We are a consumer brand that sells radio-controlled toys for children from eight years, and we have them made under contract.
We want a small quadcopter toy with guarded rotors and a lit body for indoor flying, 100,000 a year.

1. It flies for 9 minutes on a charge, with no payload, at up to 2 m/s.
2. It runs from one 3.7 V lithium cell with a two-pin BT2.0 plug, because our USB charger is fixed. The cell comes out for every charge.
3. It weighs no more than 75 g in flight. It fits within 320 x 320 mm and 60 mm of height, guards included.
4. It answers our existing 2.4 GHz transmitter at 30 m. It holds its height by itself, and takes off and lands on one command.
5. In level flight, a flat wall meets a guard before it meets a blade.
6. A thumb pushing down with 50 N on the power control, or on the top of any rotor, breaks nothing.
7. It will tumble and land on its back. A parent can change a propeller at home with a screwdriver, and cannot fit one of the wrong hand.
8. In a dim room, the child can tell front from rear from below. The body glows and lets the works be seen.
9. Switching off stops the rotors even if the electronics hang. A blocked rotor does not overheat its drive.
10. It meets EN 71-1 and EN 62115. The battery compartment opens only with a tool, the fastener stays with its cover, and a child's finger cannot reach the drive.

---

**What 75 g and 9 minutes ask of a rotor**

I reckon with 70 g, so each of four rotors lifts 17.5 g (0.172 N) in hover. Moving air slowly through a large disc takes least power. A 120 mm propeller sweeps 0.0113 m², so the air passes at √(0.172 / (2 × 1.2 × 0.0113)) = 2.5 m/s, and the ideal power is 0.43 W a rotor. Real blades and small motors bring the whole craft to about 9.4 W.

Nine minutes at 9.4 W is 1.41 Wh. A 400 mAh cell is rated at 1.48 Wh.

| Choice | Taken | Alternative | Why it loses |
|---|---|---|---|
| Rotor drive | 120 mm propeller, geared | 60 mm propeller on the motor shaft | Half the diameter doubles the ideal power, to 0.86 W a rotor |
| | | 120 mm propeller on the motor shaft | 2.2 mN m / 0.76 mN m per A = 2.9 A, or 7.5 W of heat in a 0.9 ohm winding |
| Cell | 400 mAh | 300 mAh | 1.11 Wh, under the 1.41 Wh needed |
| Guard | short bow on two struts | closed ring of the same section | about 13 g more for four, which would take the craft past 75 g |
| Clear shells | polypropylene (PP) | polycarbonate | a third heavier at the same wall (1.20 against 0.905 g/cm³) |

**Four rotors inside 320 mm**

The rotor axes stand on a 144 mm square, which leaves 24 mm between blade tips. The bows bring the craft to 289 mm square. Two clear shells meet at a level seam 21.5 mm above the floor and form the belly, arms and rotor pods. A foot stands directly under each rotor, so a thumb on a hub pushes straight down to the floor and does not bend the arm.

**A 7 mm motor beside each shaft**

The motor stands shaft down, 10.35 mm inboard of the rotor, in a clear tower that stays under the blades. One module 0.3 spur stage, 9 to 60 teeth, gives 6.67 to 1.

| Per rotor | Needed | Available |
|---|---|---|
| Hover | 2.2 mN m at 3,900 rpm | 2.2 mN m continuous |
| Full throttle | 3.7 mN m at 5,000 rpm | 4.9 mN m at the 1.2 A limit |
| Motor voltage at full throttle | 2.65 V back-EMF + 0.8 V in the winding = 3.5 V | 4.2 V from a full cell, before losses in cell, leads and transistors |

Thrust grows with the square of speed: 17.5 × (5,000 / 3,900)² = 29 g a rotor, or 1.6 times the weight in all. Hover takes all of the motor's continuous torque, so how warm the motors get in nine minutes is to be tested.

The rotor shaft runs in two bronze bushes, 13 mm between their middles, in a nylon carrier that also grips the motor. One moulding therefore sets the gear centres. The carrier's two wings rest on ledges in the pod. A 50 N push puts 25 N on each wing: 25 × 7.6 mm / 10.4 mm³ = 18 MPa beside the shaft's tube.

When the craft lands on its back, a rib in the tower stops the motor after 0.4 mm, so it stays in its sleeve.

**Propellers that cannot be swapped**

Two rotors turn each way. Clockwise propellers sit on an adapter with two flats, the others on one with three, and neither goes onto the wrong drive. One screw holds each propeller, under a pressed-in cap, and a notch in the hub lets a fingernail lift the cap.

**Guards that lead the blades**

The bows stand 17 mm beyond the tips along the arm, and 12 mm ahead of them when the craft meets a wall square on. Each guard has two pegs and one screw, so it can be replaced. The guards are nylon, which springs back from about three times the energy that PP does and adds only 1.4 g for all four.

**A cell that comes out for every charge**

The cell lies in a belly bay behind a door with a rear tongue and one screw. The screw turns in a brass insert, because a thread formed in plastic would wear with every charge. A washer in its waist keeps it in the door. The cell's leads are long enough to plug it in while it is still outside.

**Switching off past a hung program**

The power button resets the controller in hardware. That opens a main transistor and cuts the drives, whatever the program does. The controller also reads each motor's current, holds it to 1.2 A mean and 2 A r.m.s., and stops all motors after 0.2 s at the limit: 2² × 0.9 × 0.2 = 0.7 J in the winding.

A barometer under the board, behind open foam, holds the height. Lamps shine down through blue lenses in the front arms and red ones in the rear, and others light the canopy.

**Materials and processes at 100,000 a year**

This volume pays for moulds, and moulding puts bosses, ledges and wire combs into the shells at no extra step.

| Piece | Material | Process | What it asks of the shape |
|---|---|---|---|
| Shells | clarified PP | injection moulding | 0.7 mm wall, draft from the seam |
| Propellers | PP | injection moulding | blade edges 0.65 mm thick, so that they fill |
| Door, button, lenses | ABS | injection moulding | walls of about 1 mm |
| Hub caps | ABS | injection moulding, plating | no undercut |
| Guards, carriers, pinions | PA6 | injection moulding | carrier's tube cored from both ends |
| Main gears, adapters | acetal | injection moulding | gear gated away from its thrust face |
| Rotor shafts | stainless steel 420 | heading, knurling, hardening, grinding | thin lower end |
| Circuit boards | FR4 | etching, reflow | – |
| Foam pads | foam | die cutting | flat outlines |

Motors, cell, bushes, screws, switch, barometer and plugs are bought.

PP shrinks a good deal, and the arms are long. Two 1.6 mm dowels near the middle therefore locate the shells. The smaller pins along the rims have 0.3 mm of play, and their holes in the arms are slotted by 0.5 mm.

**Wires in a clear arm**

Each arm carries a motor pair and a light pair of 30 AWG wire, pinched in combs below the seam so that the upper shell cannot trap them. They end in keyed plugs, the motors' on top of the board and the lights' underneath.

**Assembly and service**

1. Build each drive: bushes, shaft with adapter, gear from below, then the motor with its pinion.
2. Lay lenses, light boards and drives in the lower shell. Screw down the main board and plug in the leads.
3. Set the button on its switch, close the upper shell, and drive 12 screws from below.
4. Fit guards, propellers and caps, then the cell and door.

Propellers, guards and cell come off without opening the shells.

**Check against the brief**

| Need | Verdict |
|---|---|
| 1. 9 minutes, 2 m/s | Not shown. 1.41 of 1.48 Wh is used at 70 g; a heavier craft eats the margin, and so does the draw of 9.4 / 3.7 = 2.5 A (6.4 C), at which a cell gives less than its rating. Its discharge curve must show 1.41 Wh at 2.5 A, or the cell must grow. Then to be tested by timing a flight at 2 m/s |
| 2. Cell and plug | Met: 3.7 V, BT2.0 |
| 3. Mass | To be tested by weighing: 70 g is the design mass, and my piece estimates add up to about 69 g |
| 3. Size | Met: 289 x 289 x 52.6 mm, with the rotors lifted by their play |
| 4. 30 m, height hold, one-command take-off and landing | To be tested; the antenna is a 31 mm quarter wave |
| 5. Wall meets guard first | Met at first touch. Stopping 70 g from 2 m/s within 12 mm takes 12 N on average, or 6 N on each of two bows. What a bow stands from the front has to be worked out, and its struts made to suit, before a full-speed hit is tested |
| 6. 50 N on a hub | Carrier 18 MPa by calculation, where moist PA6 yields at about 40 MPa; ledges and feet to be tested |
| 6. 50 N on the button | Not shown: the whole push goes through the switch to a post on the bay's roof. If either proves by calculation to bear less than 50 N, the button needs a stop on the shell. Then to be tested |
| 7. Tumbles | Missed. In PP a bow would bend about 11 mm at the 3 N it can take, and so store 3 × 11 / 2 = 17 mJ. In nylon it stores about 50 mJ, but a 0.5 m fall brings 0.69 N × 500 mm = 345 mJ. On a corner the craft can turn away from much of the blow. What share is left for the bow has to be worked out, and struts that stand it within about 2 g more, which is the most that the cell's rating allows: at 72 g, 9 minutes take 1.41 × (72 / 70)^1.5 = 1.47 of the 1.48 Wh. Then the guards must pass drop tests on a corner. The model doesn't have such struts |
| 7. Propeller change, keying | Keying met; lifting the cap by fingernail is to be tested |
| 8. Lights | Front and rear met: blue and red lenses under the arms. How well the body glows and shows the works is to be tested |
| 9. Off, blocked rotor | Hardware cut provided; the current limit is to be tested |
| 10. Battery cover | Tool needed: met. The screw is captive, but how hard its nylon washer holds is to be tested |
| 10. Finger access, rest of the standards | Finger access to the gears is met by the drawing: each pod's floor has an opening of about 8 x 8 mm above the foot, but the test finger for children over three is 8.6 mm thick. Its round tip sinks in by 4.3 − √(4.3² − 4²) = 2.7 mm at most, and the gear runs 4 mm up. The blades stay within a finger's reach beside the short bows: what EN 71-1 asks of such rotors must be settled before release, and the guard changed if need be. The rest is to be tested |

The weakest piece is the guard. It is slender to save mass, and about 3 N pressing down on the bow is all it should see. The blades also run just above the bow's top edge, so a thin shelf edge could reach them. That stays open until the bow is raised to the blades' height.

design.py (build123d, millimetres) builds the pieces and their assembly, and ends with product, the parts list, where each made piece names the folder of its shop programs. Its other words: bodies: what moves as one, the first standing still; joins: how the copies of a body hold; joints: a tree, each at 0 in the pose drawn; holds_by: the pair that keeps a setting, or hand, or load; flexible: thin and springy; stops: copies that meet at the end of a range; couples: gears, screws, belts and cables; followers: pushed along until they touch; cables: drawn only; order: each copy with the way it comes from, and how far; show: about six seconds of the product at work; yearly: how many are made in a year; spec: the ratings, loads, sizes and flows of such a product; turn: leaves its place by turning; drives: what moves each axis; balances: it walks, flies, swims or balances. Part 1 of 2:

FILE: design.py
"""Toy quadcopter with a clear, lit body: four geared rotors in guards, 289 mm square, 70 g."""

import functools
import math

from build123d import *


# ---- Layout. The nose points to -y. Along an arm r runs outward from the centre and w across.
ROTOR_XY = 72
ROTOR_R = ROTOR_XY * math.sqrt(2)
ARMS = (-45, -135, 135, 45)  # front left, front right, rear right, rear left
SEAM = 21.5
WALL = 0.7  # of the shells, in clarified PP
ABS_WALL = 0.9
DRAFT = 1
PLAY = 0.1
UP = (Align.CENTER, Align.CENTER, Align.MIN)
DOWN = (Align.CENTER, Align.CENTER, Align.MAX)

# ---- Hull. Each rib is a piece of an ellipse from the rim at the seam to a flat crown.
RIB_START, RIB_PITCH = 7, 2
POD_R, POD_FLAT_R, POD_TOP, POD_BOTTOM = 11.2, 5.7, 29.4, 13.2
# r, rim on the waist's side, rim on the far side, then the crown's half width, height and arc for the upper and for the lower shell
ARM_ROWS = [
    (42, 6.3, 8.0, 1.2, 27.9, 90, 1.6, 15.5, 90),
    (50, 5.9, 7.1, 1.0, 27.5, 90, 1.5, 16.1, 90),
    (60, 5.7, 6.4, 1.0, 27.1, 90, 1.5, 16.5, 90),
    (70, 5.6, 6.0, 1.0, 26.9, 90, 1.5, 16.6, 90),
    (78, 5.6, 5.8, 1.0, 26.9, 90, 1.5, 16.6, 90),
    (84, 6.1, 6.2, 1.3, 27.4, 87, 1.7, 16.1, 88),
    (89, 7.3, 7.4, 2.3, 28.3, 77, 2.4, 15.1, 81),
    (94, 9.3, 9.3, 4.0, 29.1, 63, 4.0, 13.9, 72),
    (98, 10.7, 10.7, 5.3, POD_TOP, 54, 5.3, 13.3, 66),
    (ROTOR_R, POD_R, POD_R, POD_FLAT_R, POD_TOP, 52, POD_FLAT_R, POD_BOTTOM, 64),
]
# Rim x, y and crown x, y between the arms, on the +x side
NOSE_RIBS = [(0, -35.7, 0, -27), (7, -35.2, 6, -26.7), (12, -33.6, 10.3, -25.8), (14.8, -31.7, 14, -24.8), (17.2, -31.1, 18, -24.7), (20.2, -32.5, 22.8, -27)]
WAIST_RIBS = [(26.3, -16, 21.7, -20.2), (21.7, -10, 16, -13.2), (19.1, -3, 12.5, -3.3), (20.4, 5, 14.3, 7.3), (25.7, 14, 20.8, 17.8)]
TAIL_RIBS = [(20, 33.7, 21.7, 28.2), (15, 33, 15, 28), (8, 33.7, 8, 28.7), (0, 34.3, 0, 29.3)]

# ---- Canopy: y, height on the centre line, then x and z of the spine's edge, the flank, the shoulder and the side
CANOPY_ROWS = [
    (-36, 27.2, (4.5, 26.9), (8, 26.3), (11.5, 25.4), (15, 24.2)),
    (-27, 31.6, (4.5, 31.3), (8, 30.6), (11.5, 29.3), (14.8, 26.9)),
    (-17, 34.3, (4.5, 34.0), (8, 33.4), (11.4, 32.0), (14.4, 28.9)),
    (-5, 35.6, (4.8, 35.4), (8.2, 34.7), (11.5, 33.2), (14.3, 29.6)),
    (8, 36.3, (5.4, 36.1), (8.3, 34.8), (11.8, 33.3), (14.4, 29.7)),
    (22, 36.7, (5.7, 36.6), (8.2, 34.5), (12.0, 33.0), (14.6, 29.5)),
    (36, 36.9, (5.9, 36.8), (8.2, 34.1), (12.1, 32.4), (14.7, 29.1)),
]
CANOPY_FOOT = (16.6, SEAM + 1)
VISOR = [(0, -33.6), (6, -33), (11, -31), (14.2, -27.6), (16.4, -22), (17.6, -12)]  # plan of the step round the nose
CANOPY_BACK = [(17.6, 31.7), (0, 33.5)]
DIMPLE_R, DIMPLE_DEPTH, DIMPLE_PITCH = 0.8, 0.2, 1.7
GRILLE_Y, GRILLE_ROWS = -21.6, (10, 9, 8, 7, 6)
CHEEK_DIMPLES = [(9.3, -16.8), (8.4, -18.4), (7.5, -20), (8.4, -15.2), (7.5, -16.8), (6.6, -18.4), (5.7, -20), (9.3, -20)]

# ---- Belly: rim x, y and floor x, y
BELLY_Z, BELLY_ARC = 7, 84
BELLY_RIBS = [(0, -34.7, 0, -29.3), (7, -33.7, 4, -28.6), (12.8, -29.8, 8.3, -25.3), (16.6, -21.5, 11.8, -19.5), (17.9, -10, 12.4, -10), (17.9, 4, 12.4, 4), (17.9, 17, 12.4, 17),
              (17, 26, 12.4, 25), (13.3, 31.2, 10.8, 28.8), (7, 32.8, 6, 29.7), (0, 33.3, 0, 29.8)]

# ---- Thread-forming screws and the bosses and pins that join the shells
SCREW_D, SCREW_HEAD_D, SCREW_HEAD_H = 1.4, 2.7, 1.16
SCREW_L, LONG_SCREW_L = 4, 5
PILOT_D, CLEAR_D, SINK_D, TIP_ROOM = 1.1, 1.5, 3, 0.7
BOSS_D, SINK_BOSS_D = 3.3, 4.8
SCREW_SEAT = SEAM - 1.1
BODY_SCREWS = [(18, 29.2), (25.1, 19), (22, -16.6), (14.8, -27.2)]
ARM_SCREW_R = 83
PIN_D, PIN_L, PIN_BOSS_D = 1, 1.2, 2.5
BODY_PINS = [(21.9, 32.2), (22.8, 14.1), (20.2, -11.4), (5.8, -33.4), (0, 31.8)]
ARM_PINS = [(41, 5.0), (73.5, 4.1), (90.5, 6.2)]
# Two dowels enter first and locate the shells. The pins only line up the rims: their holes are loose, and along the arms are slots, for the shrinkage
DOWEL_AT, DOWEL_D, DOWEL_BOSS_D = (17.2, 2), 1.6, 3.2
DOWEL_L, PIN_PLAY, PIN_SLOT = 1.9, 0.3, 0.5
GATE_POST_Y, GATE_POST_W = -25, 1.8  # the upper shell is filled through this post under its nose

# ---- Spur stage
MODULE, PRESSURE_ANGLE, SHIFT = 0.3, 20, 0.4
PINION_ADDENDUM, DEDENDUM, BACKLASH = 0.95, 1.4, 0.1  # the teeth neither jam nor lose contact with the centres 0.1 off
PINION_TEETH, GEAR_TEETH = 9, 60
CENTRES = MODULE * (PINION_TEETH + GEAR_TEETH) / 2
PINION_Z, PINION_H = 17, 2.5
GEAR_HUB_D, GEAR_HUB_H = 3.6, 3.2
GEAR_RIM_Z, GEAR_RIM_H, GEAR_RIM_BORE, GEAR_WEB = 0.8, 1.2, 15.2, 0.8
GEAR_HOLES, GEAR_HOLE_D, GEAR_HOLE_R = 5, 4.2, 4.8
PRESS = 0.05  # interference in the mouldings
LEAD_IN = 0.3
GEAR_TIP_R = MODULE * (GEAR_TEETH / 2 + 1 - SHIFT)
GEAR_ROOM = GEAR_TIP_R + 0.37  # the radius that is kept free round the main gear
TOOTH_CHAMFER = 0.3  # on the upper ends of the main gear's teeth, which run under the motor's nose when the rotor lifts

# ---- Coreless motor 7 x 16, its front face down
MOTOR_D, MOTOR_L = 7, 16
MOTOR_Z, TOWER_TOP = 20.2, 38.8  # 1.9 over the can, for its leads to turn in
MOTOR_SHAFT_D, MOTOR_SHAFT_OUT, MOTOR_NOSE_D, MOTOR_LEAD_L = 1, 4, 2.5, 100
MOTOR_STOP_X, MOTOR_STOP_GAP = 1.2, 0.4  # a rib in the tower, outboard of the leads, keeps the motor in its sleeve when the craft lands on its back
TOWER_RINGS = [(SEAM + 2.5, 0.2, 5.5, 5.3), (TOWER_TOP, 0.35, 4.8, 4.4)]  # z, shift inboard, half length, half width

# ---- Motor carrier, rotor shaft and bushes
CARRIER_WALL, PLATE_T = 0.7, 0.9
SLEEVE_TOP, SLEEVE_SLIT, SLEEVE_HOLE_D = MOTOR_Z + MOTOR_L / 2, 3.2, 5
SLEEVE_PINCH = 0.2  # the slit upper end of the sleeve is this much under the can, and springs
TUBE_D, TUBE_BORE, TUBE_Z, TUBE_TOP = 4.4, 2.4, 20.8, 35.8
TUBE_HOLE_D = 5
# Two wings carry a push on the hub to ledges in the pod. The keel of their web fits between the ledges, and so sets the rotor's place
WING_W, WING_X, WING_R, WEB_T = 4, -0.8, 10.35, 1.2
WEB_TOP = [(9.6, 23.4), (8, 25.6), (5.2, 27.8), (2, 28)]  # w and z
SPIGOT_D = 2.9
BUSH_BORE, BUSH_D, BUSH_L = 1.5, 3, 2
SHAFT_D, JOURNAL_D, SHAFT_END_D = 1.5, 1.46, 1.3  # the thin end takes the gear, where nothing bends it
END_FLOAT = 0.15  # at each bush
GEAR_Z = TUBE_Z - END_FLOAT - GEAR_HUB_H
ADAPTER_Z, ADAPTER_D, ADAPTER_FLATS, ADAPTER_H, ADAPTER_GRIP = TUBE_TOP + END_FLOAT, 4.5, 3.6, 9, 4.2
FLATS_A, FLATS_B = (90, 270), (60, 180, 300)  # two flats or three, so that a propeller fits only a drive of its own hand

# ---- Foot: an open V, along and across the arm
FOOT_TOP, FOOT_TIP, FOOT_STRAP = (10.8, 7.8), (6.4, 6), 1.4
FOOT_BLEND_Z, FOOT_BLEND = 8, [(6.1, 13), (7.7, 16.2)]  # the legs sweep out into the pod: half width and z

# ---- Guard, about its rotor's axis
COLLAR_Z, COLLAR_T, COLLAR_ARC = 22.5, 0.8, 156
EAR_AT, EAR_D, EAR_TOP, EAR_BLEND = (7.1, 7.8), 3.5, 25.9, 1.5
PEG_D, PEG_L = 1.5, 3
GUARD_SCREW_R, GUARD_PAD_Z, GUARD_BOSS_TOP = 8.8, 26.9, 28.9
STRUT_T = 1.3
STRUT_ROOT_R, STRUT_ROOT_T = 13.5, 2.1  # a thicker stub next to the ear
STRUT_FLARE = [(8, 1.6), (22, STRUT_T), (50, STRUT_T), (62, 1.45), (69.8, 1.9)]  # r and thickness
# r from the rotor's axis, w of the strut's middle, its lower and its upper edge
STRUT_ROWS = [(8, 7.7, 22.7, 26.4), (20, 7.1, 22.5, 26.7), (32, 6.3, 23.3, 27.5), (42, 5.5, 25.1, 29.2), (50, 4.7, 27.5, 31.4), (56, 4.2, 30.5, 34.4), (60, 4.3, 33.8, 37.8),
              (63, 5.3, 37.2, 41), (66, 7.1, 40.3, 43.5), (68, 8.8, 41.4, 44.2), (69.8, 10.7, 41.8, 44.3)]
BRIDGE_ENDS_R, BRIDGE_R = 35.3, 39.9
BOW_R, BOW_W, BOW_H, BOW_TOP, BOW_ARC = 75.1, 4.5, 3, 44.5, 48.4
GUSSET_OUT = [(68, 9.7), (69.6, 12), (70.6, 15.3), (70.6, 19.5)]
GUSSET_IN = [(72.9, 6.8), (72.3, 8.9), (70.7, 9.7), (68.9, 8.5)]

# ---- Propeller, z from the hub's lower face
PROP_Z, PROP_R = 36.3, 60
HUB_D, HUB_H, NECK_D, NECK_H, HUB_WEB = 8.8, 12, 6.5, 4.4, 1
NECK_STEP_D, NECK_STEP_Z = 7, 2.2
# r, y and z of the leading edge, y and z of the trailing edge, thickness, camber. The root swells into the hub
BLADE_ROWS = [(2, -2.7, 10.7, 2.7, 8.3, 2.8, 0.2), (7, -4.4, 11, 5.3, 6.6, 1.2, 0.7), (11, -5.4, 11, 7.6, 4.7, 1.1, 1.1), (15.5, -6.5, 11, 9.8, 3.1, 1, 1.5), (20, -7.3, 11, 9.2, 3.4, 0.95, 1.5),
              (28, -7.8, 10.9, 7.5, 4.6, 0.9, 1.3), (40, -7.5, 10.6, 5.1, 6.3, 0.85, 1), (50, -7.1, 10.3, 3.2, 7.6, 0.8, 0.7), (62, -6.4, 10, 0.9, 8.9, 0.8, 0.4)]
BLADE_EDGE = 0.65  # blunt enough for the melt to fill
BLADE_TIP_R = 2.4
PROP_ANGLE = 91
CAP_D, CAP_SPIGOT_D, CAP_SPIGOT_H = 8.2, 6.6, 2.1
CAP_RIBS, CAP_RIB_ARC, CAP_PRESS = 6, 14, 0.08  # the spigot is loose in the hub, and only its crush ribs grip
PRY_NOTCH = (4, 0.6)  # width and depth, for a nail to lift the cap when a propeller is changed

# ---- Arm lights
LAMP_R, LENS_L, LENS_W, LENS_Z, LENS_TOP = 66, 21.4, 5.4, 15.4, 19.8
LENS_T, LENS_TAB_W, LENS_PEG_X = 1, 3, 11.7
BOARD_T = 0.8
LIGHT_BOARD_L, LIGHT_BOARD_W, PEG_HOLE_D = 26.6, 4.8, 1.2
BOARD_CORNER = 1
LIGHT_POST_X, LIGHT_POST_D = 5.5, 1.7
LIGHT_PADS = (-8, 1)  # the two wire holes, inboard of the posts

# ---- Main board, places from its middle
BOARD_W, BOARD_L, BOARD_Y, BOARD_Z = 23, 46, 1.5, 26.8
BOARD_HOLES, BOARD_HOLE_D = (18.6, 41.6), 1.6
SWITCH_Y, SWITCH_W, SWITCH_BODY_H, SWITCH_H, PLUNGER_D, SWITCH_TRAVEL = 4.5, 6, 3.5, 4.3, 3.5, 0.25
SWITCH_POST_D, SWITCH_PEG_D = 3.2, 1.8  # the post that locates the board and carries it under the switch
# Under the board, the barometer lies in the window of an adhesive foam ring, and breathes through a dry foam lid
BAROMETER_AT, BAROMETER = (0, -3.5), (2.5, 2, 0.95)
FOAM_D, FOAM_WINDOW_D, FOAM_RING_T, FOAM_LID_T = 9.6, 3.5, 1.5, 2
ANTENNA_AT = (0, 21.5)
# Width, depth and height of a socket, how far its plug stands out, and the pitch of its two poles
MOTOR_SOCKET = (4.2, 4.3, 1.4, 0, 1.2)  # JST ACH, plugged from above, for 30 AWG of 0.5 to 0.63 over the insulation
LIGHT_SOCKET = (4, 4.25, 2.9, 2, 1)  # JST SH
BATTERY_SOCKET = (6.2, 8, 3.8, 5, 2)  # BT2.0, upright on two solder pins
MOTOR_SOCKET_Y, LIGHT_SOCKET_Y, BATTERY_AT = 16.1, 7.5, (4, -12.5)
SOCKET_X, SOCKET_WALL = BOARD_W / 2 - 0.6, 0.5
WIRE_D, BATTERY_WIRE_D = 0.5, 1.2  # 30 and 24 AWG

# ---- The leads of an arm go round two pegs on the carrier, and are then pinched in three combs below the seam, clear of all that the upper shell lands on
LEAD_PEG_AT, LEAD_PEG_H = (ARM_SCREW_R + 2.3, 2), 2.2  # r and w
COMBS = [(80.2, 2.45, 20.95), (48.5, 2.45, 20.3), (27.5, WIRE_D / 2, 20)]  # r of the comb, w and z of the motor's leads in it; the light's lie on them
COMB_W, LEAD_PINCH = 7.4, 0.05

# ---- Power button
BUTTON_PLAN = [(3.1, 13.2), (3.1, 2), (0, -1.3)]
BUTTON_GAP, BUTTON_FLANGE, BUTTON_WALL = 0.2, 1.2, 1.1
BUTTON_GUIDE_Z, BUTTON_SINK_Z = 33.4, 35.2
BUTTON_LEG_L = 2.8  # two legs reach round the switch, and hold the button upright and square while the shells are closed
BUTTON_LIFT = 0.2  # free play over the switch, so that the closed shells never hold it down
BUTTON_FLANGE_Z = BUTTON_GUIDE_Z - BUTTON_LIFT - BUTTON_WALL
BUTTON_TOP = [(-1, 35.9), (13, 36.5)]
BUTTON_GROOVES_Y = (4.5, 7.3, 10.8)

# ---- Cell 802030, its bay and the door
CELL_T, CELL_W, CELL_L, CELL_BOARD_L, CELL_Y = 8, 20, 32, 4.5, 9.6
DOOR_PLAN = [(11.9, 27.1), (11.9, -17.2), (2.8, -28.2)]
DOOR_T, DOOR_GAP = 1.1, 0.2
DOOR_TOP = BELLY_Z + DOOR_T
DOOR_RIB_X, DOOR_RIB_Y, DOOR_RIB_T, DOOR_RIB_H = 10.75, (-15, 25.5), 1, 3.5
TONGUE_W, TONGUE_Y, TONGUE_PLAY = 8, (26.1, 28.9), 0.15
# The door is opened for every charge, so its M1.6 screw goes into a brass insert. The screw is captive: a washer behind the door lies in its waist
DOOR_SCREW_Y, DOOR_SEAT, DOOR_WELL_D, DOOR_BOSS_D = -25, BELLY_Z + 1.4, 3.5, 5.4
DOOR_SCREW_D, DOOR_SCREW_L, DOOR_HEAD_D, DOOR_HEAD_H = 1.6, 4, 3.2, 1.3
WAIST_D, WAIST_L = 1.15, 1.6
WASHER_BORE, WASHER_D, WASHER_T, WASHER_Z = 1.2, 3, 0.3, DOOR_SEAT + ABS_WALL
INSERT_D, INSERT_L, INSERT_Z = 2.6, 3, WASHER_Z + WASHER_T + 2 * PLAY
PAD, PAD_SQUEEZE = (14, 24, 2.5), 0.8
CELL_Z = DOOR_TOP + PAD[2] - PAD_SQUEEZE
BAY_TOP = CELL_Z + CELL_T
BAY_PLAN = [(11.5, 26.5), (11.5, -17), (6.8, -21.8)]
BAY_WINDOWS = [(25.2, 8.5, -1.5, CELL_Z + 2), (25.2, 10, 14.4, CELL_Z + 2)]  # width, length, y, sill
# Two ramps lead the cell to its stops. Its leads lie in a loop in front of it, and its plug goes up into the socket on the board
CELL_STOP_X, CELL_STOP_Y, RAMP_L, RAMP_Z = 8.6, CELL_Y - CELL_L / 2 - 0.8, 4, (9, 14.5)
CELL_LEAD_X, CELL_LOOP_Y = -6, -19.6
BATTERY_XY, BATTERY_MOUTH_Z = (BATTERY_AT[0], BOARD_Y + BATTERY_AT[1]), BOARD_Z - BATTERY_SOCKET[1]


def smooth(rows, x, rounded=False):
    """The row at x, on curves that pass through the given rows; unless rounded, they never overshoot them."""
    rates = [[(v - u) / (b[0] - a[0]) for u, v in zip(a, b)] for a, b in zip(rows, rows[1:])]
    shares = [(c[0] - b[0]) / (c[0] - a[0]) for a, b, c in zip(rows, rows[1:], rows[2:])]
    slopes = [rates[0], *([p * f + q * (1 - f) if rounded else 2 * p * q / (p + q) if p * q > 0 else 0 for p, q in zip(a, b)] for a, b, f in zip(rates, rates[1:], shares)), rates[-1]]
    k = max([0] + [i for i in range(len(rows) - 1) if rows[i][0] <= x])
    h = rows[k + 1][0] - rows[k][0]
    t = (x - rows[k][0]) / h
    return [(1 + 2 * t) * (1 - t) ** 2 * a + t * (1 - t) ** 2 * h * p + t * t * (3 - 2 * t) * b + t * t * (t - 1) * h * q
            for a, b, p, q in zip(rows[k], rows[k + 1], slopes[k], slopes[k + 1])]


def steps(first, last, count):
    return [first + (last - first) * k / (count - 1) for k in range(count)]


def on_arm(angle, r, w=0, z=0):
    return Vector(r, w, z).rotate(Axis.Z, angle)


def pods():
    """Each rotor's axis at the floor, x pointing outward."""
    return [Location(on_arm(angle, ROTOR_R), (0, 0, angle)) for angle in ARMS]


def rib(run, rise, arc, inward=0.0, downward=None):
    """Seven points (out from the crown, up from the seam) of a rib, or of the same rib lying deeper in the wall."""
    downward = inward if downward is None else downward
    first, last = math.radians(RIB_START), math.radians(arc)
    a, b = run / (math.cos(first) - math.cos(last)), rise / (math.sin(last) - math.sin(first))
    a_in, b_in = a - inward, b - downward
    first_in = math.asin(b * math.sin(first) / b_in)
    last_in = math.asin(min(1, (b * math.sin(last) - downward) / b_in))
    return [(a_in * math.cos(t) - a * math.cos(last), b_in * math.sin(t) - b * math.sin(first)) for t in steps(first_in, last_in, 7)]


def both_sides(stations):
    """Ribs from nose to tail on the +x side, and their mirror images back to the nose."""
    return stations + [(Vector(-rim.X, rim.Y), Vector(-crown.X, crown.Y), *rest) for rim, crown, *rest in stations[-2:0:-1]]


def rings(stations, base, inset):
    """Level by level, the points of the ribs (rim, crown, height, arc) that stand round a closed rim."""
    columns = []
    for before, (rim, crown, height, arc), after in zip(stations[-1:] + stations[:-1], stations, stations[1:] + stations[:1]):
        out, along = (rim - crown).normalized(), ((after[0] - rim).normalized() + (rim - before[0]).normalized()).normalized()
        points = rib((rim - crown).length, abs(height - base), arc, inset / abs(out.cross(along).Z), inset)
        columns.append([crown + out * u + Vector(0, 0, base + math.copysign(v, height - base)) for u, v in points])
    return list(zip(*columns))


def spread(stations, first, last):
    """Ribs at even steps from one station to another, on curves through the stations between."""
    run = [0]
    for a, b in zip(stations, stations[1:]):
        run.append(run[-1] + (b[0] - a[0]).length)
    rows = [(s, rim.X, rim.Y, crown.X, crown.Y, height, arc) for s, (rim, crown, height, arc) in zip(run, stations)]
    out = []
    for s in steps(run[first], run[last], max(round((run[last] - run[first]) / RIB_PITCH), 8))[:-1]:
        plan, tall = smooth(rows, s, True), smooth(rows, s)
        out.append((Vector(*plan[1:3]), Vector(*plan[3:5]), *tall[5:]))
    return out


@functools.cache
def hull(side, inset=0.0):
    """The X of arms and pods above (1) or below (-1) the seam, lying inset under the skin: lofts through its ribs, closed by the crown and the seam."""
    rows = [(*row[:3], *(row[3:6] if side > 0 else row[6:9])) for row in ARM_ROWS]
    gap = lambda ribs: [(Vector(x, y), Vector(u, v), rows[0][4], 90) for x, y, u, v in ribs]
    half, cuts = gap(NOSE_RIBS), []
    for angle, right, left, ribs in ((-45, 2, 1, WAIST_RIBS), (45, 1, 2, TAIL_RIBS)):
        flank = lambda column, way: [(on_arm(angle, row[0], way * row[column]), on_arm(angle, row[0], way * row[3] + (row[left] - row[right]) / 2), *row[4:]) for row in rows]
        axis = on_arm(angle, ROTOR_R)
        tip = [(axis + on_arm(angle + turn, POD_R), axis + on_arm(angle + turn, POD_FLAT_R), *rows[-1][4:]) for turn in range(-75, 90, 15)]
        cuts += [len(half) + k for k in (0, len(rows) - 1, len(rows) + len(tip), 2 * len(rows) + len(tip) - 1)]
        half += flank(right, -1) + tip + flank(left, 1)[::-1] + gap(ribs)
    stations = both_sides(half)
    cuts += [len(stations) - k for k in reversed(cuts)] + [len(stations) + cuts[0]]
    runs = [spread(stations * 2, a, b) for a, b in zip(cuts, cuts[1:])]
    ribs = [Wire([Edge.make_spline(points, parameters=list(range(len(points))))]) for points in zip(*rings([rib for run in runs for rib in run], SEAM, inset))]
    faces, rim, crown = [], [], []
    for run in runs:
        faces.append(Shell.make_loft(ribs[:len(run) + 1]).face())
        ribs = ribs[len(run):] + ribs[:len(run)]
        edges = faces[-1].edges().sort_by(lambda edge: sum(abs(v.Z - SEAM) > 1 for v in edge.vertices()))
        rim.append(edges[0])
        crown.append(edges[-1])
    middle = []
    for out, tip, back, between in (crown[k:k + 4] for k in range(0, len(crown), 4)):
        out, back = (edge if (edge @ 0).length < (edge @ 1).length else edge.reversed(reconstruct=True) for edge in (out, back))
        faces += [Face.make_surface_from_curves(out, back), Face(Wire([tip, Edge.make_line(tip @ 0, tip @ 1)]))]
        middle += [Edge.make_line(out @ 0, back @ 0), between]
    return Solid(Shell([*faces, Face(Wire(rim)), Face(Wire(middle))])).fix()


@functools.cache
def belly(inset=0.0):
    stations = both_sides([(Vector(x, y), Vector(u, v), BELLY_Z, BELLY_ARC) for x, y, u, v in BELLY_RIBS])
    span = [(b[0] - a[0]).length for a, b in zip(stations, stations[1:] + stations[:1])]
    knots = [sum(span[:k]) for k in range(len(span) + 1)]
    return Solid.make_loft([Wire([Edge.make_spline(list(ring), periodic=True, parameters=knots)]) for ring in rings(stations, SEAM - 0.6, inset)])


@functools.cache
def canopy(inset=0.0):
    rows = [(y, top, *(v for point in points for v in point)) for y, top, *points in CANOPY_ROWS]
    sections = []
    for y in steps(rows[0][0], rows[-1][0], 13):
        row = smooth(rows, y)
        deeper = math.hypot(1, smooth(rows, y + 0.5)[1] - smooth(rows, y - 0.5)[1])
        line = [Vector(-row[2], y, row[3]), Vector(0, y, row[1]), *(Vector(x, y, z) for x, z in zip(row[2::2], row[3::2])), Vector(CANOPY_FOOT[0] + max(-y - 15, 0) / 6, y, CANOPY_FOOT[1])]
        half = []
        for a, b, c in zip(line, line[1:], line[2:]):
            along = ((b - a).normalized() + (c - b).normalized())
            half.append(b + Vector(along.Z, 0, -along.X * deeper) * (2 * inset / along.length ** 2))
        half.append(line[-1] - Vector(1.1 * inset, 0, inset / 2))
        other = [Vector(-p.X, y, p.Z) for p in half]
        knots = [0, 3.5, 7, 11.5, 18]
        sections.append(Wire([Edge.make_spline([other[1], half[0], half[1]], parameters=[0, 1, 2]), Edge.make_spline(half[1:], parameters=knots),
                              Edge.make_line(half[-1], other[-1]), Edge.make_spline(other[:0:-1], parameters=[knots[-1] - k for k in knots[::-1]])]))
    with BuildPart() as part:
        for z, less in ((SEAM, inset), (SEAM + 18, inset + 0.9)):
            front = [(x * (1 - less / VISOR[-1][0]), y + less * (y - VISOR[-1][1]) / (VISOR[0][1] - VISOR[-1][1])) for x, y in VISOR]
            (x, y), (_, back) = CANOPY_BACK
            with BuildSketch(Plane.XY.offset(z)):
                with BuildLine():
                    nose = Spline(*[(-u, v) for u, v in front[:0:-1]], *front)
                    tail = ThreePointArc((x - less, y - less), (0, back - less), (less - x, y - less))
                    Line(nose @ 1, tail @ 0)
                    Line(tail @ 1, nose @ 0)
                make_face()
        loft(ruled=True)
        add(Solid.make_loft(sections), mode=Mode.INTERSECT)
    return part.part


@functools.cache
def tower(inset=0.0):
    with BuildPart() as part:
        for z, shift, length, width in TOWER_RINGS:
            with BuildSketch(Plane.XY.offset(z - inset)):
                with Locations((-CENTRES - shift, 0)):
                    Ellipse(length - inset, width - inset)
        loft(ruled=True)
        if not inset:
            fillet(part.faces().sort_by(Axis.Z)[-1].edges(), 0.8)
    return part.part


def post(d, z0, z1, draft=DRAFT):
    """A round boss or pin that is d across at z0 and narrows toward z1; with a negative draft it widens."""
    less = abs(z1 - z0) * math.tan(math.radians(draft))
    place = Plane((0, 0, z0), z_dir=(0, 0, z1 - z0))
    return Solid.make_cone(d / 2, d / 2 - less, abs(z1 - z0), place) if draft else Solid.make_cylinder(d / 2, abs(z1 - z0), place)


def rib_block(length, width, z0, z1):
    """A drafted block that is length by width at z0 and widens toward z1."""
    more = 2 * abs(z1 - z0) * math.tan(math.radians(DRAFT))
    return Solid.make_loft([Wire.make_rect(length + grow, width + grow, Plane.XY.offset(z)) for z, grow in ((z0, 0), (z1, more))], ruled=True)


def outline(half, radius, more=0.0):
    """A plan that is the same on both sides of x = 0, with round corners, grown by more."""
    with BuildSketch() as plan:
        Polygon(*half[::-1], *[(-x, y) for x, y in half if x], align=None)
        if more:
            offset(amount=more, kind=Kind.INTERSECTION)
        fillet(plan.vertices(), radius + more)
    return plan.sketch


def prism(plan, z0, z1, draft=0):
    return extrude(Plane.XY.offset(z0) * plan, amount=abs(z1 - z0), dir=(0, 0, math.copysign(1, z1 - z0)), taper=draft)


def turned(*points):
    """A solid of revolution about z from the corners (r, z) of its half section."""
    with BuildPart() as part:
        with BuildSketch(Plane.XZ):
            Polygon(*points, align=None)
        revolve(axis=Axis.Z)
    return part.part


def pin(d, length):
    """A pointed pin that hangs from the seam."""
    r, tip = d / 2, SEAM - length
    return turned((0, SEAM), (r, SEAM), (r - 0.03, tip + 0.5), (r - LEAD_IN, tip), (0, tip))


def pin_hole(d, length, slot=0.0):
    """The countersunk hole for such a pin, drawn out along x by slot."""
    plan = lambda w: SlotOverall(w + slot, w) if slot else Circle(w / 2)
    levels = ((SEAM, d + 0.4), (SEAM - LEAD_IN, d), (SEAM - length - 0.3, d))
    return loft([Plane.XY.offset(z) * plan(w) for z, w in levels], ruled=True)


def at(places, *solids):
    return [(place if isinstance(place, Location) else Location(place)) * solid for place in places for solid in solids]


def mirrored(points):
    return [(way * x, y, 0) for x, y in points for way in ((1, -1) if x else (1,))]


def along_arms(*points):
    """The place (r, w) on each arm, x pointing outward."""
    return [Location(on_arm(angle, r, w), (0, 0, angle)) for angle in ARMS for r, w in points]


def by_rotors(*points):
    return along_arms(*[(ROTOR_R + r, w) for r, w in points])


def arm_pins():
    return along_arms(*[(r, way * w) for r, w in ARM_PINS for way in (1, -1)])


def pin_places():
    return mirrored(BODY_PINS) + arm_pins()


def board_holes():
    return [(a * BOARD_HOLES[0] / 2, BOARD_Y + b * BOARD_HOLES[1] / 2, 0) for a in (1, -1) for b in (1, -1)]


EARS = [EAR_AT, (EAR_AT[0], -EAR_AT[1])]


@functools.cache
def dome(inset):
    """The round end of a pod as a solid of revolution, lying inset under the skin."""
    line = [(POD_FLAT_R + u, SEAM + v) for u, v in rib(POD_R - POD_FLAT_R, POD_TOP - SEAM, ARM_ROWS[-1][5], inset)]
    with BuildPart() as part:
        with BuildSketch(Plane.XZ.rotated((0, 0, 180))):
            with BuildLine():
                Spline(*line)
                Polyline(line[-1], (0, line[-1][1]), (0, SEAM - 1), (line[0][0], SEAM - 1), line[0])
            make_face()
        revolve(axis=Axis.Z)
    return part.part


def collar_zone(more=0.0):
    """The sector of a pod that the guard's collar takes up, grown by more."""
    half = COLLAR_ARC / 2 + math.degrees(more / POD_R)
    low = COLLAR_Z - more if more < WALL / 2 else SEAM - 0.5
    with BuildPart() as part:
        with BuildSketch(Plane.XZ.rotated((0, 0, -half))):
            with Locations((POD_FLAT_R + 0.2 - more, low)):
                Rectangle(POD_R, POD_TOP - SEAM + 3, align=(Align.MIN, Align.MIN))
        revolve(axis=Axis.Z, revolution_arc=2 * half)
    return part.part


def upper_body(inset):
    """Hull, canopy and motor towers as one solid, less the seats of the guards' collars."""
    seat = collar_zone(inset + PLAY / 2) - dome(COLLAR_T + PLAY / 2 + inset)
    forms = [hull(1, inset), canopy(inset), *at(pods(), tower(inset))]
    with BuildPart() as part:
        add(forms)
        add(at(pods(), seat), mode=Mode.SUBTRACT)
    return part.part


def dimples():
    rows = [((k - (count - 1) / 2) * DIMPLE_PITCH, GRILLE_Y - j * DIMPLE_PITCH * 0.87, 0) for j, count in enumerate(GRILLE_ROWS) for k in range(count)]
    pits = []
    for x, y, _ in rows + mirrored(CHEEK_DIMPLES):
        point, normal = max(canopy(0).find_intersection_points(Axis((x, y, 0), (0, 0, 1))), key=lambda hit: hit[0].Z)
        pits.append(Solid.make_sphere(DIMPLE_R, Plane(point + normal * (DIMPLE_R - DIMPLE_DEPTH), x_dir=normal, z_dir=normal.cross(Vector(1, 0, 0)))))
    return pits


def button_plan(more=0.0):
    return outline(BUTTON_PLAN, 1.2, more)


def make_upper_shell():
    tab_top, guard_tip = SEAM + PLATE_T, GUARD_PAD_Z + COLLAR_T - SCREW_L
    tube, funnel = TUBE_HOLE_D / 2, POD_TOP - WALL + LEAD_IN
    button_way = [(BUTTON_GUIDE_Z - LEAD_IN, BUTTON_GAP + 2 * LEAD_IN), (BUTTON_GUIDE_Z + LEAD_IN, BUTTON_GAP), (BUTTON_SINK_Z, BUTTON_GAP), (BUTTON_SINK_Z + 2.2, 2.5)]
    arm_screws, guard_screws, ears = along_arms((ARM_SCREW_R, 0)), by_rotors((GUARD_SCREW_R, 0)), by_rotors(*EARS)
    inside = [
        *at(mirrored(BODY_SCREWS), post(BOSS_D, SEAM, TOWER_TOP, -DRAFT)),
        *at(pin_places(), post(PIN_BOSS_D, SEAM, TOWER_TOP, -DRAFT)),
        *at(mirrored([DOWEL_AT]), post(DOWEL_BOSS_D, SEAM, TOWER_TOP, -DRAFT)),
        *at(arm_screws, post(BOSS_D + 0.5, tab_top, POD_TOP, -DRAFT)),
        *at(along_arms((LAMP_R - LIGHT_POST_X, 0), (LAMP_R + LIGHT_POST_X, 0)), post(LIGHT_POST_D, SEAM, POD_TOP, -DRAFT)),
        *at(by_rotors((2 * WING_X, WING_R), (2 * WING_X, -WING_R)), rib_block(WALL, 3, tab_top, POD_TOP)),  # hold the carrier's wings down
        *at(by_rotors((MOTOR_STOP_X - CENTRES, 0)), rib_block(WALL, 2 * MOTOR_D, MOTOR_Z + MOTOR_L + MOTOR_STOP_GAP, TOWER_TOP)),  # stop the motors
        Pos(0, GATE_POST_Y) * rib_block(GATE_POST_W, GATE_POST_W, SEAM, TOWER_TOP),
        *at(ears, post(EAR_D - 0.2, SEAM, POD_TOP, -DRAFT)),
        *at(guard_screws, post(BOSS_D, guard_tip - 1.5, POD_TOP, -DRAFT)),
        prism(button_plan(1.5), BUTTON_GUIDE_Z, TOWER_TOP),
    ]
    outside = [*at(ears, post(EAR_D, SEAM, EAR_TOP)), *at(guard_screws, post(EAR_D, SEAM + 0.5, GUARD_PAD_Z))]
    pins = [*at(pin_places(), pin(PIN_D, PIN_L)), *at(mirrored([DOWEL_AT]), pin(DOWEL_D, DOWEL_L)), Pos(0, GATE_POST_Y) * post(GATE_POST_W - PLAY, SEAM, SEAM - DOWEL_L),
            *at(along_arms((LAMP_R - LIGHT_POST_X, 0), (LAMP_R + LIGHT_POST_X, 0)), post(LIGHT_POST_D - 0.4, SEAM, LENS_TOP + BOARD_T))]
    holes = [
        *at(mirrored(BODY_SCREWS), post(PILOT_D, SEAM, SCREW_SEAT + LONG_SCREW_L + TIP_ROOM, 0)),
        *at(arm_screws, post(PILOT_D, tab_top, SCREW_SEAT + LONG_SCREW_L + TIP_ROOM, 0)),
        *at(guard_screws, post(PILOT_D, GUARD_PAD_Z + 1, guard_tip - TIP_ROOM, 0)),
        *at(ears, post(PEG_D + PLAY, EAR_TOP + 1, EAR_TOP - PEG_L - 0.3, 0)),
        *at(pods(), turned((0, POD_TOP + 1), (tube, POD_TOP + 1), (tube, funnel), (tube + 1, funnel - 1), (0, funnel - 1))),
        loft([Plane.XY.offset(z) * button_plan(more) for z, more in button_way], ruled=True),
        *dimples(),
    ]
    skin, hollow = upper_body(0), upper_body(WALL)
    with BuildPart() as room:
        add(hollow)
        add(inside, mode=Mode.SUBTRACT)
    with BuildPart() as shell:
        add([skin, *outside])
        add(room.part, mode=Mode.SUBTRACT)
        add(pins)
        add(holes, mode=Mode.SUBTRACT)
    return shell.part


def foot_side(inset, top, blend=()):
    """The V of a foot, or of its window, drawn out across the arm. From top it sweeps out through the points of blend."""
    flare = (FOOT_TOP[0] - FOOT_TIP[0]) / 2 / POD_BOTTOM
    half = lambda z: FOOT_TIP[0] / 2 + flare * z - inset
    with BuildPart() as part:
        with BuildSketch(Plane.XZ) as side:
            Polygon((-half(inset), inset), (half(inset), inset), (half(top), top), (-half(top), top), align=None)
            fillet(side.vertices().group_by(Axis.Y)[0], 2.8 - inset)
            if blend:
                with BuildLine():
                    right, left = (ThreePointArc(*[(way * x, z) for x, z in [(half(top), top), *blend]]) for way in (1, -1))
                    Line(right @ 0, left @ 0)
                    Line(right @ 1, left @ 1)
                make_face()
        extrude(amount=FOOT_TOP[1] / 2 + (1 if blend else 0.05), both=True)
    return part.part


def foot_wedge(top):
    """The taper of a foot across the arm."""
    half = FOOT_TIP[1] / 2 + (FOOT_TOP[1] - FOOT_TIP[1]) / 2 * top / (POD_BOTTOM + 2 * WALL)
    with BuildPart() as part:
        with BuildSketch(Plane.YZ) as end:
            Polygon((-FOOT_TIP[1] / 2, -0.1), (FOOT_TIP[1] / 2, -0.1), (half, top), (-half, top), align=None)
            fillet(end.vertices().group_by(Axis.Y)[0], 1.4)
        extrude(amount=FOOT_TOP[0], both=True)
    return part.part


def foot_window():
    return foot_side(FOOT_STRAP, POD_BOTTOM + 2 * WALL)


def lower_body(inset):
    forms = [hull(-1, inset), belly(inset)]
    with BuildPart() as part:
        add(forms)
    return part.part


def bay(more):
    return prism(outline(BAY_PLAN, 1, more), BELLY_Z - 1, BAY_TOP + more, DRAFT)


def comb_slot(w, z):
    """The slot that pinches a lead at w, or both leads if they lie side by side, with a lead-in at its mouth."""
    middle, half = (0, WIRE_D - LEAD_PINCH) if w < WIRE_D else (w, (WIRE_D - LEAD_PINCH) / 2)
    side = [(half, z - WIRE_D / 2), (half, SEAM - LEAD_IN), (half + LEAD_IN, SEAM), (half + LEAD_IN, SEAM + 0.2)]
    with BuildPart() as part:
        with BuildSketch(Plane.YZ):
            Polygon(*[(middle + u, v) for u, v in side], *[(middle - u, v) for u, v in side[::-1]], align=None)
            mirror(about=Plane.YZ)
        extrude(amount=WALL * 0.75, both=True)
    return part.part


def cell_stop():
    """A fin that hangs from the bay's roof, with a ramp up to the face that the cell stops at, and the rib that ties it to the wall."""
    front, roof = CELL_STOP_Y - RAMP_L, BAY_TOP + WALL
    with BuildPart() as part:
        with BuildSketch(Plane.YZ.offset(CELL_STOP_X)):
            Polygon((front, RAMP_Z[0]), (front + WALL, RAMP_Z[0]), (CELL_STOP_Y, RAMP_Z[1]), (CELL_STOP_Y + 0.1, roof), (front - 0.2, roof), align=None)
        extrude(amount=1, both=True)
        with Locations((CELL_STOP_X, front)):
            add(rib_block(WALL, 3 * RAMP_L, RAMP_Z[0], roof), mode=Mode.INTERSECT)
        with Locations((CELL_STOP_X + 2, front + 1)):
            add(rib_block(4, WALL, DOOR_TOP + DOOR_RIB_H + 0.4, roof))
    return part.part


def make_lower_shell():
    screws, arm_screws, door_screw, switch = mirrored(BODY_SCREWS), along_arms((ARM_SCREW_R, 0)), [(0, DOOR_SCREW_Y, 0)], [(0, BOARD_Y + SWITCH_Y, 0)]
    roof, insert_floor, tongue_y = BAY_TOP + WALL, INSERT_Z + INSERT_L + 1, sum(TONGUE_Y) / 2 + 0.15
    foot = foot_side(0, FOOT_BLEND_Z, FOOT_BLEND) & foot_wedge(FOOT_BLEND[-1][1] + 1)
    ledges = Pos(WING_X, 0) * rib_block(WING_W, 2 * POD_R + 2, SEAM, SEAM - 5) - post(2 * GEAR_ROOM, SEAM + 0.1, SEAM - 6, DRAFT / 2)
    socket = [size + 3 * PLAY for size in (BATTERY_SOCKET[0], BATTERY_SOCKET[2])]
    socket_way = loft([Plane.XY.offset(z) * Rectangle(socket[0] + more, socket[1] + more) for z, more in ((BAY_TOP - 0.1, -PLAY), (SEAM - 0.8, 0), (SEAM, 1.2))], ruled=True)
    inside = [
        *at(screws + arm_screws, post(SINK_BOSS_D, SEAM, BELLY_Z, -DRAFT)),
        *at(mirrored(BODY_PINS), post(PIN_BOSS_D, SEAM, BELLY_Z, -DRAFT)),
        *at(arm_pins(), loft([Plane.XY.offset(z) * SlotOverall(PIN_BOSS_D + PIN_SLOT + more, PIN_BOSS_D + more) for z, more in ((SEAM, 0), (BELLY_Z, 0.5))], ruled=True)),
        *at(along_arms(*[(r, 0) for r, _, _ in COMBS]), rib_block(WALL, COMB_W, SEAM, BELLY_Z)),
        *at(mirrored([DOWEL_AT]), post(DOWEL_BOSS_D, SEAM, BELLY_Z, -DRAFT)),
        *at(along_arms((LAMP_R - LENS_PEG_X, 0), (LAMP_R + LENS_PEG_X, 0)), rib_block(1.2, LENS_TAB_W, LENS_TOP - LENS_T, LENS_Z)),  # seats of the lens
        *at(pods(), *ledges.solids()),
        *at(board_holes(), post(BOSS_D + 0.2, SEAM, BELLY_Z, -DRAFT / 2)),
        bay(WALL),
        *at(switch, rib_block(2 * BOARD_W, WALL + 0.2, roof + 1, BELLY_Z)),  # bulkhead
        prism(outline(DOOR_PLAN, 1.5, WALL + DOOR_GAP), BELLY_Z, DOOR_TOP + WALL),
        Pos(0, tongue_y + 1.5) * rib_block(TONGUE_W + 3, 5, DOOR_TOP + WALL, BELLY_Z),  # ledge for the door's tongue
        *at(door_screw, post(DOOR_BOSS_D + 2 * WALL + DOOR_GAP, INSERT_Z + WALL, BELLY_Z, -DRAFT), post(2 * INSERT_D, insert_floor + WALL, BELLY_Z, -DRAFT)),
    ]
    gusset = Solid.make_loft([Wire.make_rect(length, width, Plane.XY.offset(z)) for length, width, z in ((2 * BAY_PLAN[0][0] + WALL, 1.4, roof - WALL / 2), (7, 1.1, BOARD_Z - 1))], ruled=True)
    above = [
        *at(board_holes(), post(BOSS_D - 0.1, SEAM, BOARD_Z, DRAFT / 2)),
        *at(arm_screws, post(SPIGOT_D, SEAM, SEAM + PLATE_T - 0.2)),
        *at(switch, gusset, post(SWITCH_POST_D, BOARD_Z, roof - WALL / 2, -DRAFT / 2), post(SWITCH_PEG_D, BOARD_Z, BOARD_Z + BOARD_T - LEAD_IN, 3)),
        Pos(*BATTERY_XY) * rib_block(socket[0] + 2 * WALL, socket[1] + 2 * WALL, SEAM - 0.2, roof - WALL / 2),  # a collar round the battery socket clocks the board
    ]
    stops = [cell_stop(), cell_stop().mirror(Plane.YZ)]
    openings = [
        bay(0).cut(*stops),
        prism(outline(DOOR_PLAN, 1.5, DOOR_GAP), BELLY_Z - 1, DOOR_TOP),
        *at(door_screw, post(DOOR_BOSS_D + DOOR_GAP, BELLY_Z, INSERT_Z, 0)),
        *[Pos(0, y) * rib_block(width, length, sill, BAY_TOP + 2) for width, length, y, sill in BAY_WINDOWS],
        Pos(0, tongue_y) * rib_block(TONGUE_W + 0.6, TONGUE_Y[1] - TONGUE_Y[0] + 0.3, DOOR_TOP - TONGUE_PLAY, BAY_TOP + 2),
        Pos(*BATTERY_XY) * socket_way,
        *at(along_arms((LAMP_R, 0)), prism(SlotOverall(LENS_L + 0.2, LENS_W + 0.2), LENS_Z - 1, LENS_TOP - 0.5)),
        *at(pods(), foot_window()),
    ]
    holes = [
        *at(screws + arm_screws, post(SINK_D, SCREW_SEAT, BELLY_Z, -DRAFT), post(CLEAR_D, SCREW_SEAT, SEAM + 1, 0)),
        *at(mirrored(BODY_PINS), pin_hole(PIN_D + PIN_PLAY, PIN_L)),
        *at(arm_pins(), pin_hole(PIN_D + PIN_PLAY, PIN_L, PIN_SLOT)),
        *at(mirrored([DOWEL_AT]), pin_hole(DOWEL_D + PLAY, DOWEL_L)),
        *[slot for r, w, z in COMBS for slot in at(along_arms((r, 0)), *comb_slot(w, z).solids())],
        *at(board_holes(), post(PILOT_D, BOARD_Z, BOARD_Z + BOARD_T - SCREW_L - TIP_ROOM, 0)),
        *at(door_screw, post(INSERT_D - PRESS, INSERT_Z, insert_floor, 0)),
    ]
    skin, hollow = lower_body(0), lower_body(WALL)
    with BuildPart() as room:
        add(hollow)
        add(inside, mode=Mode.SUBTRACT)
    with BuildPart() as shell:
        add([skin, *at(pods(), foot)])
        add(room.part, mode=Mode.SUBTRACT)
        add(above)
        add(openings, mode=Mode.SUBTRACT)
        add(holes, mode=Mode.SUBTRACT)
    return shell.part


def make_battery_door():
    plate = prism(outline(DOOR_PLAN, 1.5), BELLY_Z, DOOR_TOP)
    ribs = at(mirrored([(DOOR_RIB_X, sum(DOOR_RIB_Y) / 2)]), rib_block(DOOR_RIB_T, DOOR_RIB_Y[1] - DOOR_RIB_Y[0], DOOR_TOP + DOOR_RIB_H, DOOR_TOP))
    with BuildPart() as door:
        add([plate, *ribs])
        with Locations((0, DOOR_SCREW_Y)):
            add(post(DOOR_BOSS_D, DOOR_TOP, INSERT_Z))
            add([post(DOOR_WELL_D, DOOR_SEAT, BELLY_Z, -DRAFT), post(DOOR_SCREW_D + 2 * PLAY, DOOR_SEAT, INSERT_Z, 0), post(WASHER_D + 3 * PLAY, WASHER_Z, INSERT_Z, 0)], mode=Mode.SUBTRACT)
        with BuildSketch(Plane.YZ):  # the tongue hooks over the ledge behind the bay
            root, tip = TONGUE_Y
            Polygon((root, DOOR_TOP), (tip - LEAD_IN, DOOR_TOP), (tip, DOOR_TOP + LEAD_IN), (tip, DOOR_TOP + DOOR_T), (root, DOOR_TOP + DOOR_T), align=None)
        extrude(amount=TONGUE_W / 2, both=True)
    return door.part

def button_legs():
    """A square collar round the switch, open at both ends, with a lead-in."""
    inner, foot = SWITCH_W + 2 * PLAY, BUTTON_FLANGE_Z - BUTTON_LEG_L
    with BuildPart() as legs:
        with BuildSketch(Plane.XY.offset(foot)):
            Rectangle(inner + 2 * BUTTON_FLANGE, inner + 2 * BUTTON_FLANGE)
            Rectangle(inner, inner, mode=Mode.SUBTRACT)
        extrude(amount=BUTTON_LEG_L)
        chamfer(legs.faces().sort_by(Axis.Z)[0].inner_wires()[0].edges(), LEAD_IN)
        with Locations((0, 0, foot)):
            Box(2 * (BUTTON_PLAN[0][0] - ABS_WALL), 2 * inner, BUTTON_LEG_L, align=UP, mode=Mode.SUBTRACT)
    return legs.part


def make_power_button():
    (y0, z0), (y1, z1) = BUTTON_TOP
    crown = Plane((0, y0, z0), x_dir=(1, 0, 0), z_dir=(0, z0 - z1, y1 - y0))
    flange = prism(button_plan(BUTTON_FLANGE), BUTTON_FLANGE_Z, BUTTON_FLANGE_Z + BUTTON_WALL)
    cap = loft([Plane.XY.offset(BUTTON_FLANGE_Z + BUTTON_WALL) * button_plan(), Plane.XY.offset(z1 + 1) * button_plan(-0.07)], ruled=True)
    hollow = prism(outline(BUTTON_PLAN, 1.6, -BUTTON_WALL), BUTTON_FLANGE_Z, z0 - BUTTON_WALL, DRAFT)
    with BuildPart() as button:
        add([flange, cap])
        split(bisect_by=crown, keep=Keep.BOTTOM)
        chamfer(button.faces().sort_by(Axis.Z)[-1].edges(), LEAD_IN)
        with Locations(*[crown.location * Pos(0, y - y0) for y in BUTTON_GROOVES_Y]):
            Cylinder(0.25, 4 * BUTTON_PLAN[0][0], rotation=(0, 90, 0), mode=Mode.SUBTRACT)
        add(hollow, mode=Mode.SUBTRACT)
        with Locations((0, BOARD_Y + SWITCH_Y)):
            add([post(2, z0 - BUTTON_WALL, BOARD_Z + BOARD_T + SWITCH_H), *button_legs().solids()])
    return button.part


def make_lens():
    with BuildPart() as lens:
        for less, mode in ((0, Mode.ADD), (LENS_T, Mode.SUBTRACT)):
            with BuildSketch(Plane.XY.offset(LENS_Z + less)):
                SlotOverall(LENS_L - 2 * less - 0.1, LENS_W - 2 * less - 0.1)
            with BuildSketch(Plane.XY.offset(LENS_TOP)):
                SlotOverall(LENS_L - 2 * less + 0.06, LENS_W - 2 * less + 0.06)
            boat = loft(ruled=True, mode=Mode.PRIVATE).solid()
            add(boat.fillet(2 - less, boat.edges().group_by(Axis.Z)[0]), mode=mode)
        with PolarLocations(LENS_PEG_X, 2):
            with Locations((-0.1, 0, LENS_TOP)):
                Box(2.8, LENS_TAB_W, LENS_T, align=DOWN)
            add(post(PIN_D, LENS_TOP, LENS_TOP + 1, 3))
    return lens.part


def make_light_board():
    with BuildPart() as board:
        with BuildSketch():
            RectangleRounded(LIGHT_BOARD_L, LIGHT_BOARD_W, BOARD_CORNER)
            with PolarLocations(LENS_PEG_X, 2):
                Circle(PEG_HOLE_D / 2, mode=Mode.SUBTRACT)
        extrude(amount=BOARD_T)
    return board.part


def make_main_board():
    with BuildPart() as board:
        with BuildSketch():
            RectangleRounded(BOARD_W, BOARD_L, BOARD_CORNER)
            with GridLocations(*BOARD_HOLES, 2, 2):
                Circle(BOARD_HOLE_D / 2, mode=Mode.SUBTRACT)
            with Locations((0, SWITCH_Y)):
                Circle(SWITCH_PEG_D / 2 + PLAY, mode=Mode.SUBTRACT)
        extrude(amount=BOARD_T)
    return board.part


def wings():
    """Both wings with their web, which runs on below them as a keel."""
    plate_top, keel = SEAM + PLATE_T, GEAR_ROOM - PLAY
    side = [(keel - LEAD_IN, TUBE_Z), (keel, TUBE_Z + LEAD_IN), (keel, SEAM), (WING_R, SEAM), (WING_R - 0.25, plate_top), *WEB_TOP]
    with BuildPart() as part:
        with Locations((WING_X, 0, SEAM)):
            Box(WING_W, 2 * POD_R, PLATE_T, align=UP)
        add(rib_block(WEB_T - 0.1, 2 * POD_R, WEB_TOP[-1][1], SEAM))
        with Locations((0, 0, SEAM)):
            Box(WEB_T, 2 * POD_R, SEAM - TUBE_Z, align=DOWN)
        add(turned((0, TUBE_Z), *side, (0, WEB_TOP[-1][1])), mode=Mode.INTERSECT)
    return part.part


def make_carrier():
    plate_top, sleeve_d, tab_x = SEAM + PLATE_T, MOTOR_D + 2 * CARRIER_WALL, ARM_SCREW_R - ROTOR_R
    seat, bore, jaws, spigot = (BUSH_D - PRESS) / 2, (MOTOR_D - PRESS) / 2, (MOTOR_D - SLEEVE_PINCH) / 2, (SPIGOT_D + PLAY) / 2
    middle, webbed = (TUBE_Z + TUBE_TOP) / 2, wings()
    shaft_way = turned((0, TUBE_Z), (seat + 0.15, TUBE_Z), (seat, TUBE_Z + LEAD_IN), (seat, TUBE_Z + BUSH_L), (TUBE_BORE / 2, TUBE_Z + BUSH_L), (TUBE_BORE / 2 - 0.1, middle),
                       (TUBE_BORE / 2, TUBE_TOP - BUSH_L), (seat, TUBE_TOP - BUSH_L), (seat, TUBE_TOP - LEAD_IN), (seat + 0.15, TUBE_TOP), (0, TUBE_TOP))
    motor_seat = turned((0, MOTOR_Z - 1), (SLEEVE_HOLE_D / 2, MOTOR_Z - 1), (SLEEVE_HOLE_D / 2, MOTOR_Z), (bore, MOTOR_Z), (bore, SLEEVE_TOP - 4),
                        (jaws, SLEEVE_TOP - 2), (jaws, SLEEVE_TOP - 0.5), (bore + 0.15, SLEEVE_TOP), (0, SLEEVE_TOP))
    with BuildPart() as carrier:
        with BuildSketch(Plane.XY.offset(SEAM)):
            with Locations((tab_x / 2, 0)):
                SlotCenterToCenter(-tab_x, SINK_BOSS_D)
            with Locations((tab_x + 2.4, 0)):
                Rectangle(1.6, 7.2)
        extrude(amount=PLATE_T)
        add([webbed, post(TUBE_D + 0.3, SEAM, TUBE_TOP, DRAFT * 0.6), post(TUBE_D + 0.3, SEAM, TUBE_Z)])
        with Locations(*[(LEAD_PEG_AT[0] - ROTOR_R, way * LEAD_PEG_AT[1]) for way in (1, -1)]):
            add(post(PIN_D, plate_top, plate_top + LEAD_PEG_H))
        with Locations((-CENTRES, 0)):
            add([post(sleeve_d + 0.1, SEAM, SLEEVE_TOP, 1.3 * DRAFT), post(sleeve_d + 0.1, SEAM, MOTOR_Z - 0.6)])
        with Locations((-CENTRES / 2 + 1, 0)):
            add(rib_block(CENTRES / 2, CARRIER_WALL, plate_top + 3.2, plate_top))
        add([shaft_way, post(2 * GEAR_ROOM, MOTOR_Z, MOTOR_Z - 1, -DRAFT)], mode=Mode.SUBTRACT)
        with Locations((-CENTRES, 0)):
            add(motor_seat, mode=Mode.SUBTRACT)
        with Locations((-CENTRES - bore, 0)):  # the slit lets the sleeve spring, and takes the leads
            add(rib_block(3, SLEEVE_SLIT, plate_top, SLEEVE_TOP), mode=Mode.SUBTRACT)
        with Locations((tab_x, 0)):
            add(turned((0, SEAM), (spigot + 0.2, SEAM), (spigot, SEAM + LEAD_IN), (spigot, plate_top), (0, plate_top)), mode=Mode.SUBTRACT)
    return carrier.part


def tooth_outline(teeth, shift, addendum, thinner):
    """Involute teeth, the first on the x axis."""
    angle = math.radians(PRESSURE_ANGLE)
    pitch = MODULE * teeth / 2
    base, root, tip = pitch * math.cos(angle), pitch + MODULE * (shift - DEDENDUM), pitch + MODULE * (shift + addendum)
    involute = lambda a: math.tan(a) - a
    half = lambda r: (MODULE * (math.pi / 2 + 2 * shift * math.tan(angle)) - thinner) / (2 * pitch) + involute(angle) - involute(math.acos(min(base / r, 1)))
    edges, step = [], 2 * math.pi / teeth
    for k in range(teeth):
        spot = lambda r, way, turn=0.0: Vector(r * math.cos(k * step + turn + way * half(r)), r * math.sin(k * step + turn + way * half(r)))
        edges += [Edge.make_three_point_arc(*[spot(r, way) for r in (root, (root + tip) / 2, tip)]) for way in (-1, 1)]
        edges += [Edge.make_line(spot(tip, -1), spot(tip, 1)), Edge.make_line(spot(root, 1), spot(root, -1, step))]
    return Face(Wire(edges))


def press_bore(d, length):
    """A hole that is tight on a shaft of d, with a lead-in at both ends."""
    r = (d - PRESS) / 2
    return turned((0, 0), (r + 0.15, 0), (r, LEAD_IN), (r, length - LEAD_IN), (r + 0.15, length), (0, length))


def make_pinion():
    teeth, bore = tooth_outline(PINION_TEETH, SHIFT, PINION_ADDENDUM, 0), press_bore(MOTOR_SHAFT_D, PINION_H)
    with BuildPart() as pinion:
        extrude(teeth, amount=PINION_H, dir=(0, 0, 1))
        add(bore, mode=Mode.SUBTRACT)
    return pinion.part


def make_main_gear():
    teeth, bore = Pos(0, 0, GEAR_RIM_Z) * tooth_outline(GEAR_TEETH, -SHIFT, 1, BACKLASH), press_bore(SHAFT_END_D, GEAR_HUB_H)
    top, beyond = GEAR_RIM_Z + GEAR_RIM_H, GEAR_TIP_R + TOOTH_CHAMFER
    tip_chamfer = turned((GEAR_TIP_R - TOOTH_CHAMFER, top), (beyond, top - 2 * TOOTH_CHAMFER), (beyond, top))
    with BuildPart() as gear:
        extrude(teeth, amount=GEAR_RIM_H, dir=(0, 0, 1))
        add(tip_chamfer, mode=Mode.SUBTRACT)
        add(post(GEAR_RIM_BORE, GEAR_RIM_Z, GEAR_RIM_Z + GEAR_RIM_H - GEAR_WEB), mode=Mode.SUBTRACT)
        Cylinder(GEAR_HUB_D / 2, GEAR_HUB_H, align=UP)
        with PolarLocations(GEAR_HOLE_R, GEAR_HOLES):
            Cylinder(GEAR_HOLE_D / 2, GEAR_HUB_H, align=UP, mode=Mode.SUBTRACT)
        add(bore, mode=Mode.SUBTRACT)
    return gear.part


def shaft_profile(journal_d):
    """From the thin knurled end in the gear, over the journal, to the knurled end in the adapter, which keeps the wire's full section."""
    step, end = ADAPTER_Z - GEAR_Z, SHAFT_END_D / 2
    top = step + ADAPTER_GRIP
    run_out = [(journal_d / 2, step), (SHAFT_D / 2, step + LEAD_IN)] if journal_d < SHAFT_D else []
    return [(0, 0), (end - 0.15, 0), (end, LEAD_IN), (end, GEAR_HUB_H - 0.2), (journal_d / 2, GEAR_HUB_H), *run_out, (SHAFT_D / 2, top - LEAD_IN), (SHAFT_D / 2 - 0.15, top), (0, top)]


def make_rotor_shaft():
    with BuildPart() as shaft:
        with BuildSketch(Plane.XZ):
            Polygon(*shaft_profile(JOURNAL_D), align=None)
        revolve(axis=Axis.Z)
    return shaft.part


def flatted(flats, more, z0, z1):
    """The adapter's round with a flat toward each of these angles; it narrows toward z1."""
    with BuildSketch() as plan:
        Circle((ADAPTER_D + more) / 2)
        with Locations(*[Rot(0, 0, angle) * Pos((ADAPTER_FLATS + more) / 2, 0) for angle in flats]):
            Rectangle(ADAPTER_D, ADAPTER_D, align=(Align.MIN, Align.CENTER), mode=Mode.SUBTRACT)
    return prism(plan.sketch, z0, z1, DRAFT * 0.6)


def adapter(flats):
    r, stem = (SHAFT_D - PRESS) / 2, flatted(flats, 0, 0, ADAPTER_H)
    seat = turned((0, 0), (r + 0.15, 0), (r, LEAD_IN), (r, ADAPTER_GRIP), (0, ADAPTER_GRIP))
    with BuildPart() as part:
        add(stem)
        chamfer(part.faces().sort_by(Axis.Z)[-1].edges(), LEAD_IN)
        add([seat, post(PILOT_D, ADAPTER_H, ADAPTER_H + HUB_WEB - SCREW_L - TIP_ROOM, 0)], mode=Mode.SUBTRACT)
    return part.part


def make_adapter_a():
    return adapter(FLATS_A)


def make_adapter_b():
    return adapter(FLATS_B)
